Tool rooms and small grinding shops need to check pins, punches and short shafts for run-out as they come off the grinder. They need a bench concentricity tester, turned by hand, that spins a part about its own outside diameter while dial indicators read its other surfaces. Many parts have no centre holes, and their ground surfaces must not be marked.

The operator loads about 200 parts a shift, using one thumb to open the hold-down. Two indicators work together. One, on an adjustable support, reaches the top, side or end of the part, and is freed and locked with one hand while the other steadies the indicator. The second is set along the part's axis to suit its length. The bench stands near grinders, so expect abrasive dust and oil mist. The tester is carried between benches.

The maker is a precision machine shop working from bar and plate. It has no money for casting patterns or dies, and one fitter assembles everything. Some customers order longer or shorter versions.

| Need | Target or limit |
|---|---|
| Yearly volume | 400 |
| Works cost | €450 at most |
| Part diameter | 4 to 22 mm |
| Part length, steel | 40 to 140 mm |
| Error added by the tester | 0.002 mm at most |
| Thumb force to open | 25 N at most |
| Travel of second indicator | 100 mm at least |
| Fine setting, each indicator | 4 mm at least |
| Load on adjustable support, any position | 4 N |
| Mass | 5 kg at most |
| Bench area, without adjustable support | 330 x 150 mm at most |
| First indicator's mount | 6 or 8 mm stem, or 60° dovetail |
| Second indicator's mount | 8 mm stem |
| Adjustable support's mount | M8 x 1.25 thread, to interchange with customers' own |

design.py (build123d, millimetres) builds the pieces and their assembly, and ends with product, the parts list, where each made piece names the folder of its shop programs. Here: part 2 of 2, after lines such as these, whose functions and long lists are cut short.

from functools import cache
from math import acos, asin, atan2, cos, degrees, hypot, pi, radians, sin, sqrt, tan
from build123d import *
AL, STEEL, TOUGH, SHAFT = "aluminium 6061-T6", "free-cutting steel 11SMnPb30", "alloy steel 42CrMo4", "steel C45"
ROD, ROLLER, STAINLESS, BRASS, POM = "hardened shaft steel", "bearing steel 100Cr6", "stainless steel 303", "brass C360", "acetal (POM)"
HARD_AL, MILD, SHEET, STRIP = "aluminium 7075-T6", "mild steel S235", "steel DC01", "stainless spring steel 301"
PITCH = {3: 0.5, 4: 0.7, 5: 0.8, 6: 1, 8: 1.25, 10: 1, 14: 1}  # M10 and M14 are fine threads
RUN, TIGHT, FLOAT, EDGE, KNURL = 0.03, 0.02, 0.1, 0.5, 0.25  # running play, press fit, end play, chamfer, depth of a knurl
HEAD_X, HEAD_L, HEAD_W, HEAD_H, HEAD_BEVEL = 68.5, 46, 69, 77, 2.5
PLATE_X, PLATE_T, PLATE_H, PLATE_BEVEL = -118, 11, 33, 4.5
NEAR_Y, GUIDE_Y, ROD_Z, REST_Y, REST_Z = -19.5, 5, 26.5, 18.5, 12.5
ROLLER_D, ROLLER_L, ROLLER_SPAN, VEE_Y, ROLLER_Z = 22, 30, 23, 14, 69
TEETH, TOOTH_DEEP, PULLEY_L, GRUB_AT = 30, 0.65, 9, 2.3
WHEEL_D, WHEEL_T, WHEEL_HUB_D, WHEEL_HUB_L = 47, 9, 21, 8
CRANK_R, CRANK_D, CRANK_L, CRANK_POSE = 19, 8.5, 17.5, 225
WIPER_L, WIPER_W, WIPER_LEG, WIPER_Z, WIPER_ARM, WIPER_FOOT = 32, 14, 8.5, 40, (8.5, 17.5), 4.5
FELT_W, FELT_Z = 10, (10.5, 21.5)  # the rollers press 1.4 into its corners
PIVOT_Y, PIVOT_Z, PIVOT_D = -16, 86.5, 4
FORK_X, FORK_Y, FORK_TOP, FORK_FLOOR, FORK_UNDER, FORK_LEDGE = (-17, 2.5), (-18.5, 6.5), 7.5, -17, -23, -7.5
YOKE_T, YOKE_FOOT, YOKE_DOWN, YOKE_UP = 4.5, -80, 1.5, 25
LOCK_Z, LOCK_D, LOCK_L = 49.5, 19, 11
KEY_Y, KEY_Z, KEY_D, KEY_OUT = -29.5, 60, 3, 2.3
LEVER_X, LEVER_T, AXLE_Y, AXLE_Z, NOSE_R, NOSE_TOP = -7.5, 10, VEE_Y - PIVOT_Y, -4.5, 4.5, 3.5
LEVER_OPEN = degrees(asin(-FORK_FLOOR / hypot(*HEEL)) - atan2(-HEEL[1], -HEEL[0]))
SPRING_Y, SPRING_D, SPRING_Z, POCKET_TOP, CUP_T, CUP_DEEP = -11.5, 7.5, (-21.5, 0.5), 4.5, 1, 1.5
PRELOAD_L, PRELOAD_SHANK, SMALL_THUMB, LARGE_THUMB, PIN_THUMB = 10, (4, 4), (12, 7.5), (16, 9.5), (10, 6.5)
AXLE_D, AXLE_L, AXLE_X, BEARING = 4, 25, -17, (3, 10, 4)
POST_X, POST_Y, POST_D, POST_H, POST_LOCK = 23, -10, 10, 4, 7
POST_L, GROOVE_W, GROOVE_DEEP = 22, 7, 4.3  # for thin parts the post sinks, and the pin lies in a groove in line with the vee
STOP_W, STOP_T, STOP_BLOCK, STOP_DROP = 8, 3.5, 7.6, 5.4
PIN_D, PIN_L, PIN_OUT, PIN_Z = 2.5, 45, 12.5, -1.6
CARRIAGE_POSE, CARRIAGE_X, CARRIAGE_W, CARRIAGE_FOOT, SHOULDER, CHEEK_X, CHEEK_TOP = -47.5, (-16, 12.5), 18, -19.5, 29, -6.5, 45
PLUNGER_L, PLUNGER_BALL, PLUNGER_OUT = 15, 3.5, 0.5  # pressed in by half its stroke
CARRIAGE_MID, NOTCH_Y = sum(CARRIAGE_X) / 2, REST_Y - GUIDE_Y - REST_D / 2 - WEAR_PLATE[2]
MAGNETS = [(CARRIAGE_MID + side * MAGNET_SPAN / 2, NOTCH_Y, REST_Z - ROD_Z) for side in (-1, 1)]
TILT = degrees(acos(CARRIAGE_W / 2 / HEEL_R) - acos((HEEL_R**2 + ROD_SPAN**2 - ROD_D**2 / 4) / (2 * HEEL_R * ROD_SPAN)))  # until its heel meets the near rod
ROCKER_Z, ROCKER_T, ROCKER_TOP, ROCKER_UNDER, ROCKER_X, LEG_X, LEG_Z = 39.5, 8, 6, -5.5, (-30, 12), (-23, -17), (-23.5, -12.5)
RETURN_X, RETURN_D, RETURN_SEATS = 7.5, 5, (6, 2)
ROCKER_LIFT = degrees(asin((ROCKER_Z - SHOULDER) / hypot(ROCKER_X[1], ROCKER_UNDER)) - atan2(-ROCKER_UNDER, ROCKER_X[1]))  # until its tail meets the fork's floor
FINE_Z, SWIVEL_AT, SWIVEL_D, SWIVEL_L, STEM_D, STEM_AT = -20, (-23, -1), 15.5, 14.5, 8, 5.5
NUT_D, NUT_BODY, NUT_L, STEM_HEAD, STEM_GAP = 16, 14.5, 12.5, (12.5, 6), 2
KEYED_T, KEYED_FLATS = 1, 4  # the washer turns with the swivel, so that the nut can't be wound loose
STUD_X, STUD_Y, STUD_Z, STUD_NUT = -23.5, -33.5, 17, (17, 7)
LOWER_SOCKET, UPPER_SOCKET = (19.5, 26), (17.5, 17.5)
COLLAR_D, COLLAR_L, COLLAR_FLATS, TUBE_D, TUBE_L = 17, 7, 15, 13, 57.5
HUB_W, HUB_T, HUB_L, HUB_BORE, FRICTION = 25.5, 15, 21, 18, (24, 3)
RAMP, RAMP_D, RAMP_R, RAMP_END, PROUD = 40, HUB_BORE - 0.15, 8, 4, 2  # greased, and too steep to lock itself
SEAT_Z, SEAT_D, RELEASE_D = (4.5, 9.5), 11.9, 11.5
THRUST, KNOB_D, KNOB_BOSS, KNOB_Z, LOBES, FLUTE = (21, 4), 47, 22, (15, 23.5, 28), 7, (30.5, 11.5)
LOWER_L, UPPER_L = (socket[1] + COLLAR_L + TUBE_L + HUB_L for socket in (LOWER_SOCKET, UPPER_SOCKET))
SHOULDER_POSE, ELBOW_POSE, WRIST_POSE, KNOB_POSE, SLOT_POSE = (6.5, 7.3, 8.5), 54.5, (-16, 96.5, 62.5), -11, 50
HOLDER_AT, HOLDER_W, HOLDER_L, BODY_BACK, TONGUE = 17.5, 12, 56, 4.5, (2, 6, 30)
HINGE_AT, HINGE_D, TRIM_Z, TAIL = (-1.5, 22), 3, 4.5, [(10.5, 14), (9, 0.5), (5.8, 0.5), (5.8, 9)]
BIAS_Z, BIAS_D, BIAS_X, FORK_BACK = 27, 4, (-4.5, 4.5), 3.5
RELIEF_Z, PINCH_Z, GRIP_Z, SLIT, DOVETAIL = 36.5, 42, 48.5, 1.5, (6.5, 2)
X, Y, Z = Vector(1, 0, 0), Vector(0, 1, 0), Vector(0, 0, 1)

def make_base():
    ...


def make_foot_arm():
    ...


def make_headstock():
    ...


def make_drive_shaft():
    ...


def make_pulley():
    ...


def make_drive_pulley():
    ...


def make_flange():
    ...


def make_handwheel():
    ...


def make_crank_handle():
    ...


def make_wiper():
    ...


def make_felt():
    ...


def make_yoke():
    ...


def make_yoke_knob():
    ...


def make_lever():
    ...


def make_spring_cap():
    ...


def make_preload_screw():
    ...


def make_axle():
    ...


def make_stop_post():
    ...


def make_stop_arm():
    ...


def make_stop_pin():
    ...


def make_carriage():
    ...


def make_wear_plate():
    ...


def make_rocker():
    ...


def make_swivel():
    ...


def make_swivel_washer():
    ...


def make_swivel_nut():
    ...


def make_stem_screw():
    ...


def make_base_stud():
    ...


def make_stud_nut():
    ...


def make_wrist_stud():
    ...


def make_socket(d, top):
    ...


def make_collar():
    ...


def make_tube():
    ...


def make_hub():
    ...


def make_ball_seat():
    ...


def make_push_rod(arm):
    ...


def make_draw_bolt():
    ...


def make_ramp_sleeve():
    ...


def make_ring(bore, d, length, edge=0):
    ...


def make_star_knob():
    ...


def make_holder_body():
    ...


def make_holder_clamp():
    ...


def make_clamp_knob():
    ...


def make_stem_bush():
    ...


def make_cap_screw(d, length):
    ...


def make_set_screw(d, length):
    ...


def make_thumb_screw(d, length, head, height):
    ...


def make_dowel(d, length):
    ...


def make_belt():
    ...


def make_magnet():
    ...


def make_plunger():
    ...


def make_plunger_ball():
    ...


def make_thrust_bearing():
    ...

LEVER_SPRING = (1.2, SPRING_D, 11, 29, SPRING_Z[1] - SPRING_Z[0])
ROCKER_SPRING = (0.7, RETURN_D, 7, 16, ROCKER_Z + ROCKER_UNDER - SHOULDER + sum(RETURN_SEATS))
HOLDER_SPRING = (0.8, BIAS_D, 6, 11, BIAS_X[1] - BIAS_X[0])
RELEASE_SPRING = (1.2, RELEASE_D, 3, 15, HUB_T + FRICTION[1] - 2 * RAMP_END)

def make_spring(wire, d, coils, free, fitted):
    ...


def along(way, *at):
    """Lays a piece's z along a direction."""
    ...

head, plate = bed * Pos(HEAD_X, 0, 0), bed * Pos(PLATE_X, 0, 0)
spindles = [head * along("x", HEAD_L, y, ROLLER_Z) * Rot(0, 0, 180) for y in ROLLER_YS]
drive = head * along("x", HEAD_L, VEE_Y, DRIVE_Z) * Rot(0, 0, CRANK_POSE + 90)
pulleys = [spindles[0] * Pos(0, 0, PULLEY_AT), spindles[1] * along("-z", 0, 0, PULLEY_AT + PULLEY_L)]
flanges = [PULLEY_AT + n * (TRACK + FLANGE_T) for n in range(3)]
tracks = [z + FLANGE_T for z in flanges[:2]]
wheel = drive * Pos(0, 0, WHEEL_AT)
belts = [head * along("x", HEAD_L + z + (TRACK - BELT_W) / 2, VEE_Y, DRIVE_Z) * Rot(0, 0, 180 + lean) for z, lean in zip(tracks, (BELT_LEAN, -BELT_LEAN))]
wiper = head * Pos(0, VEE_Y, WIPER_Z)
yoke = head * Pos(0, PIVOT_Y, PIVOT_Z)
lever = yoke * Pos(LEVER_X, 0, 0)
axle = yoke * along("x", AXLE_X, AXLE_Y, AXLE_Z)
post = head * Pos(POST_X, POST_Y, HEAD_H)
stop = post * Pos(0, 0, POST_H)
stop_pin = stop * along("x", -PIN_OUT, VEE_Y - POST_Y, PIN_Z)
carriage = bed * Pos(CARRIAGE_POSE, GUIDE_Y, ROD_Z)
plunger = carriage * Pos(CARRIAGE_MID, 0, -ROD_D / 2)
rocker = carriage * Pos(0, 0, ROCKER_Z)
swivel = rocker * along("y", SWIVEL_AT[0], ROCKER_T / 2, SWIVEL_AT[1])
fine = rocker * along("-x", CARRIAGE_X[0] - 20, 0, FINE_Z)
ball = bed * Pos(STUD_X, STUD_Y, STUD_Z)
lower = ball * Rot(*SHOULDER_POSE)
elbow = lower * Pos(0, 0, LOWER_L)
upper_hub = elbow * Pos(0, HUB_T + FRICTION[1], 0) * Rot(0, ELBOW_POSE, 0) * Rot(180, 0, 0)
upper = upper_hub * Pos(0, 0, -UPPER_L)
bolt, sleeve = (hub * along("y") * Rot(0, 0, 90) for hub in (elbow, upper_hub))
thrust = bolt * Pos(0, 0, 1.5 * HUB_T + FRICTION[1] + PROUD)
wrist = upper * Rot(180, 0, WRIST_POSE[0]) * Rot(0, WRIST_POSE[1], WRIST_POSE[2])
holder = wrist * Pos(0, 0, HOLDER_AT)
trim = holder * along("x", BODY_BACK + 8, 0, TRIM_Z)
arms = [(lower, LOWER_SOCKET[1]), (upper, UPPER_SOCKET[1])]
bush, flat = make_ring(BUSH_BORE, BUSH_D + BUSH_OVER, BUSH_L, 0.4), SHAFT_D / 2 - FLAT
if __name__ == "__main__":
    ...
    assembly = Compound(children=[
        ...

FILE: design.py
        drive * make_drive_shaft(),  # Drive shaft-1
        *[place * make_pulley() for place in pulleys],  # Pulley
        *[place * along("x", flat + 4, 0, PULLEY_L - GRUB_AT) * make_set_screw(3, 4) for place in pulleys],  # Pulley screw
        *[drive * Pos(0, 0, z) * make_drive_pulley() for z in tracks],  # Drive pulley
        *[drive * Pos(0, 0, z) * make_flange() for z in flanges],  # Flange
        *[place * make_belt() for place in belts],  # Belt
        wheel * make_handwheel(),  # Handwheel-1
        wheel * along("x", flat + 6, 0, WHEEL_HUB_L / 2) * make_set_screw(4, 6),  # Handwheel screw-1
        wheel * Pos(CRANK_R, 0, WHEEL_HUB_L + WHEEL_T) * make_crank_handle(),  # Crank handle-1
        wiper * make_wiper(),  # Wiper-1
        wiper * along("-y", -WIPER_L + 0.3, FELT_W / 2, FELT_Z[0]) * make_felt(),  # Felt-1
        wiper * along("-x", -WIPER_LEG, 0, 0) * make_cap_screw(4, 16),  # Wiper screw-1
        head * along("x", -KEY_OUT, KEY_Y, KEY_Z) * make_dowel(KEY_D, 8),  # Key pin-1
        yoke * make_yoke(),  # Yoke-1
        head * along("-x", -YOKE_T, NEAR_Y, LOCK_Z) * make_yoke_knob(),  # Yoke knob-1
        yoke * along("x", FORK_X[0], 0, 0) * make_dowel(PIVOT_D, 18),  # Pivot pin-1
        lever * make_lever(),  # Lever-1
        lever * Pos(0, SPRING_Y, SPRING_Z[0]) * make_spring(*LEVER_SPRING),  # Lever spring-1
        lever * Pos(0, SPRING_Y, SPRING_Z[1]) * make_spring_cap(),  # Spring cap-1
        lever * Pos(0, SPRING_Y, SPRING_Z[1] + CUP_T + PRELOAD_L) * make_preload_screw(),  # Preload screw-1
        axle * make_axle(),  # Wheel axle-1
        lever * Pos(0, AXLE_Y, AXLE_Z + AXLE_D / 2 + 10) * make_thumb_screw(3, 10, *SMALL_THUMB),  # Axle screw-1
        axle * Pos(0, 0, -BEARING[2]) * make_ring(BEARING[0], 5.2, BEARING[2]),  # Wheel inner ring-1
        axle * Pos(0, 0, -BEARING[2]) * make_ring(5.3, *BEARING[1:], 0.3),  # Pressure wheel-1
        post * make_stop_post(),  # Stop post-1
        post * along("-y", 0, -(POST_D - RUN) / 2 - 10, -POST_LOCK) * make_set_screw(6, 10),  # Post screw-1
        stop * make_stop_arm(),  # Stop arm-1
        stop * Pos(0, 0, STOP_T) * make_thumb_screw(4, 12, *LARGE_THUMB),  # Stop arm screw-1
        stop_pin * make_stop_pin(),  # Stop pin-1
        stop * Pos(0, VEE_Y - POST_Y, PIN_Z + PIN_D / 2 + 6) * make_thumb_screw(3, 6, *PIN_THUMB),  # Stop pin screw-1
        carriage * make_carriage(),  # Carriage-1
        *[carriage * along("-y", *mouth) * Pos(0, 0, FLOAT) * make_magnet() for mouth in MAGNETS],  # Magnet
        carriage * along("y", CARRIAGE_MID, NOTCH_Y, REST_Z - ROD_Z) * make_wear_plate(),  # Wear plate-1
        plunger * along("-z", 0, 0, -PLUNGER_OUT - PLUNGER_L) * make_plunger(),  # Plunger-1
        plunger * Pos(0, 0, -PLUNGER_BALL / 2) * make_plunger_ball(),  # Plunger ball-1
        rocker * along("y", 0, -CARRIAGE_W / 2, 0) * make_dowel(PIVOT_D, 18),  # Pivot pin-2
        rocker * make_rocker(),  # Rocker-1
        carriage * Pos(RETURN_X, 0, SHOULDER - RETURN_SEATS[0]) * make_spring(*ROCKER_SPRING),  # Rocker spring-1
        fine * make_thumb_screw(3, 20, *SMALL_THUMB),  # Fine screw-1
        swivel * make_swivel(),  # Swivel-1
        swivel * along("-z", 0, 0, -ROCKER_T) * make_swivel_washer(),  # Swivel washer-1
        swivel * along("-z", 0, 0, -ROCKER_T - KEYED_T) * make_swivel_nut(),  # Swivel nut-1
        swivel * Pos(0, 0, SWIVEL_L + STEM_GAP) * make_stem_screw(),  # Stem screw-1
        ball * along("-z") * make_base_stud(),  # Base stud-1
        ball * Pos(0, 0, -STUD_Z) * Rot(0, 0, 85) * make_stud_nut(),  # Stud nut-1
        lower * Rot(0, 0, SLOT_POSE) * make_socket(*LOWER_SOCKET),  # Lower socket-1
        upper * Rot(0, 0, -WRIST_POSE[0]) * make_socket(*UPPER_SOCKET),  # Upper socket-1
        *[arm * make_ball_seat() for arm, _ in arms],  # Ball seat
        *[arm * Pos(0, 0, top) * Rot(0, 0, turn) * make_collar() for (arm, top), turn in zip(arms, (80, 30))],  # Collar
        *[arm * Pos(0, 0, top + COLLAR_L) * make_tube() for arm, top in arms],  # Arm tube
        lower * Pos(0, 0, SEAT_Z[1]) * make_push_rod(LOWER_L),  # Lower push rod-1
        upper * Pos(0, 0, SEAT_Z[1]) * make_push_rod(UPPER_L),  # Upper push rod-1
        *[place * make_hub() for place in (elbow, upper_hub)],  # Hub
        bolt * make_draw_bolt(),  # Draw bolt-1
        bolt * Pos(0, 0, HUB_T / 2) * make_ring(RELEASE_D + 0.3, *FRICTION),  # Friction washer-1
        bolt * Pos(0, 0, RAMP_END) * make_spring(*RELEASE_SPRING),  # Release spring-1

        sleeve * make_ramp_sleeve(),  # Ramp sleeve-1
        thrust * make_thrust_bearing(),  # Thrust bearing-1
        thrust * Pos(0, 0, THRUST[1]) * Rot(0, 0, KNOB_POSE) * make_star_knob(),  # Star knob-1
        wrist * Rot(0, 0, 90) * make_wrist_stud(),  # Wrist stud-1
        holder * make_holder_body(),  # Holder body-1
        holder * make_holder_clamp(),  # Holder clamp-1
        holder * along("y", HINGE_AT[0], -HOLDER_W / 2, HINGE_AT[1]) * make_dowel(HINGE_D, HOLDER_W),  # Holder pin-1
        holder * along("x", BIAS_X[0], 0, BIAS_Z) * make_spring(*HOLDER_SPRING),  # Holder spring-1
        trim * make_thumb_screw(3, 8, *SMALL_THUMB),  # Trim screw-1
        holder * along("y", 0, HOLDER_W / 2, PINCH_Z) * make_clamp_knob(),  # Clamp knob-1
        holder * along("x", -HOLDER_W / 2, 0, GRIP_Z) * Rot(0, 0, 30) * make_stem_bush(),  # Stem bush-1
    ])

    def at(place, *point):
        return list((place * Pos(*point)).position)

    def way(place, *direction):
        return list((place * Pos(*direction)).position - place.position)

    def made(name, material, finish, part=None, **more):
        threads = {"threads": part.threads} if part and part.threads else {}
        return {name: {"folder": name.lower().replace(" ", "_"), "material": material, "finish": finish, **threads, **more}}

    def thumb_screw(d, length, head, height, finish="nickel"):
        return {"bought": f"knurled thumb screw M{d} x {length}, with collar, head {head} x {height}", "material": "steel", "finish": finish,
                "grams": round(head**2 / 36), "threads": make_thumb_screw(d, length, head, height).threads}

    def put(*copies, side=Z, travel=30, **more):
        return {"put": list(copies), "from": list(side), "travel": travel, **more}

    def turns(d, *travel):
        return [360 * mm / PITCH[d] for mm in travel]

    def all_of(name, count, first=1):
        return [f"{name}-{n}" for n in range(first, first + count)]

    def roller_steps(n):
        front, rear = ([f"Bearing {ring} ring-{k}" for ring in ("inner", "outer")] for k in (2 * n - 1, 2 * n))
        return [{"group": f"roller {n}", "steps": [{"put": [f"Roller-{n}"]}, put(*front, side=X, travel=70)]}, put(f"@roller {n}", side=-X, travel=70), put(*rear, side=X)]

    def arm_steps(n, arm, level, ball_stud, shank):
        out = Vector(way(arm, 0, 0, 1))
        swing = {"at": at(arm), "axis": shank.cross(-out).normalized(), "angle": shank.get_angle(-out)}
        return [{"put": [f"{level} socket-1"]}, put(ball_stud, side=out, travel=60, turn=swing), put(f"Ball seat-{n}", side=out), put(f"Collar-{n}", side=out),
                put(f"Arm tube-{n}", side=out), put(f"{level} push rod-1", side=out, travel=100), put(f"Hub-{n}", side=out)]

    BLACK, RED, BLACKENED = "black anodised", "#b01024 anodised", "blackened steel"
    race = {"bought": "flanged ball bearing MF128ZZ, 8 x 12 x 3.5, class P4", "material": "bearing steel", "finish": "steel"}
    sprung = "ball plunger M6 x 15, socket, acetal ball, 7 to 14 N"
    knob_side = Vector(way(elbow, 0, 1, 0))
    product = {
        "name": "Roller-type concentricity tester",
        "yearly": 400,
        "pieces": {
            **made("Base", MILD, BLACKENED, make_base()),
            **made("Foot arm", MILD, BLACKENED, make_foot_arm()),

            **made("Headstock", AL, BLACK, make_headstock()),
            **made("End plate", AL, BLACK),
            **made("Guide rod", ROD, "chrome"),
            **made("Rest rod", ROD, "chrome"),
            **made("Roller", ROLLER, "polished steel"),
            **made("Thrust washer", POM, "white plastic"),
            **made("Eccentric", STEEL, BLACKENED),
            **made("Drive shaft", SHAFT, BLACKENED),
            **made("Pulley", AL, BLACK),
            **made("Drive pulley", AL, BLACK),
            **made("Flange", SHEET, BLACKENED),
            **made("Handwheel", AL, BLACK, make_handwheel()),
            **made("Crank handle", STEEL, BLACKENED, make_crank_handle()),
            **made("Wiper", AL, BLACK),
            **made("Felt", "felt", "#c8bf96 felt"),
            **made("Yoke", AL, BLACK),
            **made("Yoke knob", STEEL, BLACKENED, make_yoke_knob()),
            **made("Lever", AL, BLACK),
            **made("Lever spring", "spring steel", "steel"),
            **made("Spring cap", BRASS, "brass"),
            **made("Preload screw", STEEL, "nickel", make_preload_screw()),
            **made("Wheel axle", STAINLESS, "stainless steel"),
            **made("Stop post", STAINLESS, "stainless steel"),
            **made("Stop arm", AL, BLACK),
            **made("Stop pin", ROD, "polished steel"),
            **made("Carriage", AL, BLACK),
            **made("Wear plate", STRIP, "stainless steel"),
            **made("Rocker", AL, BLACK),
            **made("Rocker spring", "spring steel", "steel"),
            **made("Swivel", STEEL, BLACKENED, make_swivel()),
            **made("Swivel washer", SHEET, BLACKENED),
            **made("Swivel nut", STEEL, BLACKENED, make_swivel_nut()),
            **made("Stem screw", STEEL, BLACKENED, make_stem_screw()),
            **made("Base stud", TOUGH, BLACKENED, make_base_stud()),
            **made("Stud nut", STEEL, BLACKENED, make_stud_nut()),
            **made("Lower socket", TOUGH, "chrome", make_socket(*LOWER_SOCKET)),
            **made("Upper socket", TOUGH, "chrome", make_socket(*UPPER_SOCKET)),
            **made("Ball seat", TOUGH, BLACKENED),
            **made("Collar", STEEL, "chrome", make_collar()),
            **made("Arm tube", HARD_AL, RED, make_tube()),
            **made("Lower push rod", ROD, "steel"),
            **made("Upper push rod", ROD, "steel"),
            **made("Hub", AL, RED, make_hub()),
            **made("Draw bolt", TOUGH, BLACKENED, make_draw_bolt()),
            **made("Friction washer", POM, "black plastic"),
            **made("Release spring", "spring steel", "steel"),
            **made("Ramp sleeve", TOUGH, BLACKENED),
            **made("Star knob", AL, RED, make_star_knob()),
            **made("Wrist stud", TOUGH, BLACKENED, make_wrist_stud()),
            **made("Holder body", AL, BLACK, make_holder_body()),
            **made("Holder clamp", AL, BLACK, make_holder_clamp()),
            **made("Holder spring", "spring steel", "steel"),
            **made("Clamp knob", STEEL, "nickel", make_clamp_knob()),
            **made("Stem bush", STAINLESS, "stainless steel"),
            "Foot": {"bought": "tapered rubber equipment foot, 20 across, 12 high, for M4", "material": "rubber", "finish": "black rubber", "grams": 4},
            "Foot screw": {"bought": "ISO4762 M4x8"},
            "Foot arm screw": {"bought": "ISO4762 M4x10"},
            "Base screw": {"bought": "ISO4762 M5x20"},
            "Rod screw": {"bought": "ISO7380 M4x12", "finish": BLACKENED},
            "Rod set screw": {"bought": "ISO4026 M6x6", "finish": BLACKENED},
            "Wiper screw": {"bought": "ISO4762 M4x16", "finish": "stainless steel"},
            "Pulley screw": {"bought": "ISO4026 M3x4", "finish": BLACKENED},
            "Handwheel screw": {"bought": "ISO4026 M4x6", "finish": BLACKENED},
            "Post screw": {"bought": "ISO4026 M6x10", "finish": BLACKENED},
            "Eccentric screw": {"bought": "ISO4026 M6x8", "finish": BLACKENED},
            "Key pin": {"bought": "ISO2338 3x8"},
            "Pivot pin": {"bought": "ISO2338 4x18"},
            "Holder pin": {"bought": "ISO2338 3x12", "finish": BLACKENED},
            "Bush": {"bought": "sintered bronze bush 8 x 12 x 10, outside s7", "material": "sintered bronze SINT-A50, oil-soaked", "finish": "bronze", "grams": 4},
            "Bearing inner ring": {**race, "grams": 0.5},
            "Bearing outer ring": {**race, "grams": 0.7},
            "Wave washer": {"bought": "wave spring washer 8 x 14 x 0.15, for 8 mm shaft, 25 N", "material": "spring steel", "finish": "bright steel", "grams": 0.12, "flexible": True},
            "Belt": {"bought": "timing belt MXL, 3.2 wide, endless, 130 long, 64 teeth", "material": "rubber", "finish": "black rubber", "grams": 0.5, "flexible": True},
            "Wheel inner ring": {"bought": "BEARING 623"},
            "Pressure wheel": {"bought": "BEARING 623"},
            "Magnet": {"bought": "MAGNET 8x4"},
            "Plunger": {"bought": sprung, "material": "mild steel", "finish": BLACKENED, "grams": 2.5, "threads": make_plunger().threads},
            "Plunger ball": {"bought": sprung, "material": POM, "finish": "white plastic", "grams": 0.03},
            "Thrust bearing": {"bought": "needle thrust bearing 8 x 21 x 4, with both washers", "material": "bearing steel", "finish": "steel", "grams": 8},
            "Axle screw": thumb_screw(3, 10, *SMALL_THUMB),
            "Stop arm screw": thumb_screw(4, 12, *LARGE_THUMB),
            "Stop pin screw": thumb_screw(3, 6, *PIN_THUMB),
            "Fine screw": thumb_screw(3, 20, *SMALL_THUMB),
            "Trim screw": thumb_screw(3, 8, *SMALL_THUMB, BLACKENED),
        },
        "bodies": {
            "frame": ["Base-1"],  # the eccentric is turned under its set screw when the belts are fitted
            "crank": ["Drive shaft-1", *all_of("Drive pulley", 2), *all_of("Flange", 3), "Handwheel-1", "Handwheel screw-1", "Crank handle-1"],
            "near roller": ["Roller-1", "Pulley-1", "Pulley screw-1", "Thrust washer-1", "Wave washer-1", *all_of("Bearing inner ring", 2)],
            "far roller": ["Roller-2", "Pulley-2", "Pulley screw-2", "Thrust washer-2", "Wave washer-2", *all_of("Bearing inner ring", 2, 3)],
            "yoke knob": ["Yoke knob-1"],
            "yoke": ["Yoke-1", "Pivot pin-1", "Lever spring-1"],
            "lever": ["Lever-1", "Axle screw-1"],  # the screws that lock axle, post, stop arm and stop pin are loosened to set them
            "preload screw": ["Preload screw-1", "Spring cap-1"],  # the cap only lies under the screw's tip
            "axle": ["Wheel axle-1", "Wheel inner ring-1"],
            "wheel": ["Pressure wheel-1"],
            "stop": ["Stop post-1", "Stop arm-1", "Stop arm screw-1", "Stop pin screw-1"],  # the arm also swings on the post, under its screw
            "stop pin": ["Stop pin-1"],
            "carriage": ["Carriage-1", "Bush-3", "Bush-4", *all_of("Magnet", 2), "Wear plate-1", "Plunger-1", "Plunger ball-1", "Pivot pin-2", "Rocker spring-1"],
            "rocker": ["Rocker-1"],
            "fine screw": ["Fine screw-1"],
            "swivel": ["Swivel-1", "Swivel washer-1"],
            "stem screw": ["Stem screw-1"],
            "swivel nut": ["Swivel nut-1"],
            # Push rods, ball seats, sleeve and thrust bearing each slide a few tenths as the arm is locked
            "lower arm": ["Lower socket-1", "Ball seat-1", "Collar-1", "Arm tube-1", "Lower push rod-1", "Hub-1", "Friction washer-1"],
            "draw bolt": ["Draw bolt-1", "Release spring-1"],
            "upper arm": ["Upper socket-1", "Ball seat-2", "Collar-2", "Arm tube-2", "Upper push rod-1", "Hub-2", "Ramp sleeve-1", "Thrust bearing-1"],
            "star knob": ["Star knob-1"],
            "holder": ["Wrist stud-1", "Holder body-1", "Holder spring-1"],
            "clamp": ["Holder clamp-1", "Holder pin-1", "Clamp knob-1", "Stem bush-1"],  # the knob turns, and springs jaws and bush shut
            "trim screw": ["Trim screw-1"],
        },
        "joins": [
            *[[copy, "Headstock-1", "press"] for copy in (*all_of("Bearing outer ring", 4), "Key pin-1")],
            ["Bearing inner ring-1", "Roller-1", "press"], ["Bearing inner ring-3", "Roller-2", "press"],
            *[[copy, "Eccentric-1", "press"] for copy in all_of("Bush", 2)],
            *[[copy, "Carriage-1", "press"] for copy in ("Bush-3", "Bush-4", "Pivot pin-2")],
            *[[copy, "Carriage-1", "glue"] for copy in (*all_of("Magnet", 2), "Wear plate-1")],
            ["Pivot pin-1", "Yoke-1", "press"], ["Holder pin-1", "Holder clamp-1", "press"], ["Wheel inner ring-1", "Wheel axle-1", "press"],
            ["Felt-1", "Wiper-1", "glue"], ["Stem bush-1", "Holder clamp-1", "clamp"],
            # Thread locker, where use would work a thread loose
            ["Crank handle-1", "Handwheel-1", "glue"], ["Wrist stud-1", "Holder body-1", "glue"], ["Plunger-1", "Carriage-1", "glue"],
            *[[*pair, "glue"] for n, level in ((1, "Lower"), (2, "Upper"))
              for pair in ((f"Collar-{n}", f"{level} socket-1"), (f"Arm tube-{n}", f"Collar-{n}"), (f"Arm tube-{n}", f"Hub-{n}"))],
        ],
        "joints": [
            {"name": "crank", "type": "hinge", "on": "frame", "moves": "crank", "at": at(drive), "axis": X},
            {"name": "near roller", "type": "hinge", "on": "frame", "moves": "near roller", "at": at(spindles[0]), "axis": X},
            {"name": "far roller", "type": "hinge", "on": "frame", "moves": "far roller", "at": at(spindles[1]), "axis": X},
            {"name": "yoke lock", "type": "screw", "on": "frame", "moves": "yoke knob", "at": at(head, 0, NEAR_Y, LOCK_Z), "axis": -X, "pitch": PITCH[8], "range": turns(8, 0, 13.5), "comes_out": True},
            {"name": "height", "type": "slide", "on": "frame", "moves": "yoke", "at": at(yoke), "axis": Z, "range": [-YOKE_DOWN, YOKE_UP],
             "after": {"yoke lock": 90}, "holds_by": ["Yoke knob-1", "Yoke-1"]},
            {"name": "lever", "type": "hinge", "on": "yoke", "moves": "lever", "at": at(lever), "axis": X, "range": [0, LEVER_OPEN]},
            # Backed off further, the screw leaves the cap against the pocket's roof and comes out
            {"name": "preload", "type": "screw", "on": "lever", "moves": "preload screw", "at": at(lever, 0, SPRING_Y, 0), "axis": -Z, "pitch": PITCH[3], "range": turns(3, -1.5, 1.9)},
            {"name": "wheel place", "type": "slide", "on": "lever", "moves": "axle", "at": at(axle), "axis": -X, "range": [AXLE_X - LEVER_X + LEVER_T / 2, AXLE_L + AXLE_X - LEVER_X],
             "after": {"yoke lock": 90, "height": 10}, "comes_out": True, "holds_by": ["Axle screw-1", "Wheel axle-1"]},
            {"name": "wheel", "type": "hinge", "on": "axle", "moves": "wheel", "at": at(axle), "axis": X},  # driven through the part under test
            # The stop swings aside once its block is lifted out of the headstock's well, and its pin over the wheel's axle
            {"name": "stop", "type": "turn-slide", "on": "frame", "moves": "stop", "at": at(post), "axis": Z, "range": {"slide": [-POST_H, POST_L - POST_LOCK], "turn": [-14, 20]},
             "after": {"arm lock": 180, "elbow": -30, "stop.slide": 6}, "comes_out": True, "holds_by": ["Post screw-1", "Stop post-1"]},
            {"name": "length stop", "type": "slide", "on": "stop", "moves": "stop pin", "at": at(stop_pin), "axis": way(stop_pin, 0, 0, 1), "range": [PIN_OUT - PIN_L, PIN_OUT],
             "after": {"stop.slide": -POST_H}, "comes_out": True, "holds_by": ["Stop pin screw-1", "Stop pin-1"]},
            {"name": "carriage", "type": "turn-slide", "on": "frame", "moves": "carriage", "at": at(carriage), "axis": X,
             "range": {"slide": [PLATE_X + PLATE_T - CARRIAGE_POSE - CARRIAGE_X[0], HEAD_X - WIPER_L - CARRIAGE_POSE - CARRIAGE_X[1]], "turn": [-TILT, 0]},
             "holds_by": ["Plunger ball-1", "Guide rod-2"]},
            {"name": "rocker", "type": "hinge", "on": "carriage", "moves": "rocker", "at": at(rocker), "axis": Y, "range": [-2.4, ROCKER_LIFT]},
            {"name": "fine", "type": "screw", "on": "rocker", "moves": "fine screw", "at": at(fine), "axis": X, "pitch": PITCH[3], "range": turns(3, -7.5, 7.8), "comes_out": True},
            {"name": "swivel", "type": "hinge", "on": "rocker", "moves": "swivel", "at": at(swivel), "axis": Y,
             "after": {"swivel lock": 90}, "holds_by": ["Swivel washer-1", "Rocker-1"]},
            {"name": "swivel lock", "type": "screw", "on": "swivel", "moves": "swivel nut", "at": at(swivel), "axis": -Y, "pitch": PITCH[5], "range": turns(5, 0, NUT_L), "comes_out": True},
            {"name": "stem lock", "type": "screw", "on": "swivel", "moves": "stem screw", "at": at(swivel), "axis": -Y, "pitch": PITCH[4], "range": turns(4, -5.5, STEM_GAP), "comes_out": True},
            # With the socket's slot turned to the stud, the arm also lies right down, a quarter turn
            {"name": "shoulder", "type": "ball", "on": "frame", "moves": "lower arm", "at": at(ball), "axis": way(lower, 0, 0, 1),
             "range": {"tilt": [-12, 12], "lean": [-16, 12], "turn": [-180, 180]}, "after": {"arm lock": 180}, "holds_by": ["Ball seat-1", "Base stud-1"]},
            # As far as half a turn of the star knob frees it; without the knob the bolt pulls right out
            {"name": "draw", "type": "slide", "on": "lower arm", "moves": "draw bolt", "at": at(bolt), "axis": -knob_side, "range": [0, PITCH[8] / 2], "after": {"arm lock": 180}},
            {"name": "arm lock", "type": "screw", "on": "draw bolt", "moves": "star knob", "at": at(thrust), "axis": knob_side, "pitch": PITCH[8], "range": turns(8, 0, 13), "comes_out": True},
            # The elbow bends at any turn of the shoulder, but needs to stand clear of the frame for its whole swing
            {"name": "elbow", "type": "hinge", "on": "lower arm", "moves": "upper arm", "at": at(elbow), "axis": knob_side, "range": [-215, 50],
             "after": {"arm lock": 180, "shoulder.turn": 145}, "holds_by": ["Friction washer-1", "Hub-2"]},
            {"name": "wrist", "type": "ball", "on": "upper arm", "moves": "holder", "at": at(wrist), "axis": way(wrist, 0, 0, 1),
             "range": {"tilt": [-3, 3], "lean": [-2, 180], "turn": [-180, 180]}, "after": {"arm lock": 180}, "holds_by": ["Ball seat-2", "Wrist stud-1"]},
            {"name": "clamp", "type": "hinge", "on": "holder", "moves": "clamp", "at": at(holder, HINGE_AT[0], 0, HINGE_AT[1]), "axis": way(holder, 0, -1, 0), "range": [-3.3, 9.5]},
            {"name": "trim", "type": "screw", "on": "clamp", "moves": "trim screw", "at": at(trim), "axis": way(trim, 0, 0, -1), "pitch": PITCH[3], "range": turns(3, -5.5, 2.8), "comes_out": True},
        ],
        "stops": [
            {"joint": "height", "at": -YOKE_DOWN, "between": ["Yoke-1", "Key pin-1"]},
            {"joint": "height", "at": YOKE_UP, "between": ["Yoke-1", "Key pin-1"]},
            {"joint": "lever", "at": 0, "between": ["Lever-1", "Yoke-1"]},
            {"joint": "lever", "at": LEVER_OPEN, "between": ["Lever-1", "Yoke-1"]},
        ],
        "couples": [{"follows": "near roller", "drive": "crank", "between": ["Pulley-1", "Drive pulley-1"], "belt": "Belt-1"},
                    {"follows": "far roller", "drive": "crank", "between": ["Pulley-2", "Drive pulley-2"], "belt": "Belt-2"}],
        "followers": [{"joint": "rocker", "between": ["Fine screw-1", "Carriage-1"], "toward": -1},
                      {"joint": "clamp", "between": ["Trim screw-1", "Holder body-1"], "toward": -1}],
        "springs": [
            {"copy": "Lever spring-1", "from": ["yoke", at(lever, 0, SPRING_Y, SPRING_Z[0])], "to": ["preload screw", at(lever, 0, SPRING_Y, SPRING_Z[1])]},
            {"copy": "Rocker spring-1", "from": ["carriage", at(carriage, RETURN_X, 0, SHOULDER - RETURN_SEATS[0])], "to": ["rocker", at(rocker, RETURN_X, 0, ROCKER_UNDER + RETURN_SEATS[1])]},
            {"copy": "Holder spring-1", "from": ["holder", at(holder, BIAS_X[0], 0, BIAS_Z)], "to": ["clamp", at(holder, BIAS_X[1], 0, BIAS_Z)]},
            {"copy": "Release spring-1", "from": ["draw bolt", at(bolt, 0, 0, RAMP_END)], "to": ["upper arm", at(sleeve, 0, 0, RAMP_END)]},
        ],
        "order": [
            {"group": "head", "steps": [
                {"put": ["Headstock-1"]}, put("Guide rod-1", "Guide rod-2", "Rest rod-1", "Key pin-1", side=-X), put(*all_of("Rod set screw", 3), side=-Z),
                *roller_steps(1), *roller_steps(2)]},
            {"put": ["Base-1"]}, put("@head"), put(*all_of("Base screw", 4), side=-Z),
            put(*all_of("Foot arm", 2), side=-Z), put(*all_of("Foot arm screw", 2), side=-Z),
            put(*all_of("Foot", 4), side=-Z), put(*all_of("Foot screw", 4), side=-Z),
            # Each pulley is pushed on until it is flush with its shaft, which preloads the bearings
            *[put(*all_of(name, 2), side=X) for name in ("Thrust washer", "Wave washer", "Pulley")],
            *[put(f"Pulley screw-{n + 1}", side=way(place, 1, 0, 0), travel=7) for n, place in enumerate(pulleys)],
            {"group": "drive", "steps": [{"put": ["Eccentric-1"]}, put("Bush-1", side=-X), put("Bush-2", side=X), put("Drive shaft-1", side=-X, travel=60)]},
            put("@drive", side=X),
            *[put(f"{name}-{n}", side=X, travel=40) for n in (1, 2) for name in ("Flange", "Drive pulley", "Belt")], put("Flange-3", side=X),
            put("Eccentric screw-1", side=Y),
            put("Handwheel-1", side=X), put("Handwheel screw-1", side=way(wheel, 1, 0, 0), travel=10), put("Crank handle-1", side=X),
            {"group": "wiper", "steps": [{"put": ["Wiper-1"]}, put("Felt-1")]}, put("@wiper", side=-X, travel=40), put("Wiper screw-1", side=-X),
            {"group": "hold-down", "steps": [
                {"put": ["Yoke-1"]}, put("Lever spring-1"), put("Spring cap-1"), put("Lever-1", travel=40), put("Pivot pin-1", side=-X), put("Preload screw-1"),
                {"group": "wheel", "steps": [{"put": ["Wheel axle-1"]}, put("Wheel inner ring-1", "Pressure wheel-1", side=-X)]},
                put("@wheel", side=-X), put("Axle screw-1")]},
            {"put": ["@hold-down"], "path": [[-4, 0, 0], [-4, 0, 90]]}, put("Yoke knob-1", side=-X),
            put("Stop post-1"), put("Post screw-1", side=-Y), put("Stop arm-1"), put("Stop arm screw-1"),
            put("Stop pin-1", side=way(stop_pin, 0, 0, 1), travel=50), put("Stop pin screw-1"),
            {"group": "carriage", "steps": [
                {"put": ["Carriage-1"]}, put("Bush-3", side=-X), put("Bush-4", side=X), put(*all_of("Magnet", 2), side=Y), put("Wear plate-1", side=Y),
                put("Plunger-1", "Plunger ball-1", side=-Z), put("Rocker spring-1"), put("Rocker-1", travel=40), put("Pivot pin-2", side=-Y), put("Fine screw-1", side=-X),
                put("Swivel-1", side=Y), put("Swivel washer-1", side=-Y), put("Swivel nut-1", side=-Y), put("Stem screw-1", side=Y)]},
            put("@carriage", side=-X, travel=100), put("End plate-1", side=-X), put(*all_of("Rod screw", 3), side=-X), put(*all_of("Base screw", 2, 5), side=-Z),

            {"group": "lower arm", "steps": [*arm_steps(1, lower, "Lower", "Base stud-1", -Z), put("Stud nut-1", side=-Z)]},
            put("@lower arm"),
            {"group": "upper arm", "steps": arm_steps(2, upper, "Upper", "Wrist stud-1", Vector(way(wrist, 0, 0, 1)))},
            put("Draw bolt-1", side=-knob_side, travel=60),
            *[put(copy, side=knob_side, travel=45) for copy in ("Release spring-1", "Friction washer-1", "@upper arm", "Ramp sleeve-1", "Thrust bearing-1", "Star knob-1")],
            {"group": "holder", "steps": [
                {"put": ["Holder clamp-1"]}, put("Holder spring-1", side=way(holder, -1, 0, 0)), put("Holder body-1", side=way(holder, -1, 0, 0)),
                put("Holder pin-1", side=way(holder, 0, -1, 0)), put("Trim screw-1", side=way(holder, 1, 0, 0)),
                put("Stem bush-1", side=way(holder, -1, 0, 0)), put("Clamp knob-1", side=way(holder, 0, 1, 0))]},
            put("@holder", side=way(holder, 0, 0, 1), travel=10),
        ],
        "show": [
            {"move": {"lever": LEVER_OPEN, "stop.slide": -POST_H}, "seconds": 0.6}, {"move": {"lever": 0, "length stop": -20}, "seconds": 0.4},
            {"move": {"arm lock": 180}, "seconds": 0.4}, {"move": {"shoulder.lean": 12, "elbow": 9}, "seconds": 0.8}, {"move": {"arm lock": 0}, "seconds": 0.4},
            {"move": {"carriage.slide": 60}, "seconds": 0.8}, {"move": {"fine": 1080}, "seconds": 0.6},
            {"move": {"crank": 720}, "seconds": 2.4, "steady": True},
        ],
        "carries": [{"on": ["Holder clamp-1"], "newtons": 5}],
        "spec": {"mates": [["Base-1", "M8"]], "loads": [{"joint": "lever", "newtons": 100}, {"on": "Crank handle-1", "newtons": 100}],
                 "work": [{"drive": "crank", "by": "finger", "out": "near roller", "travel": 360, "newtons": 50}]},
    }
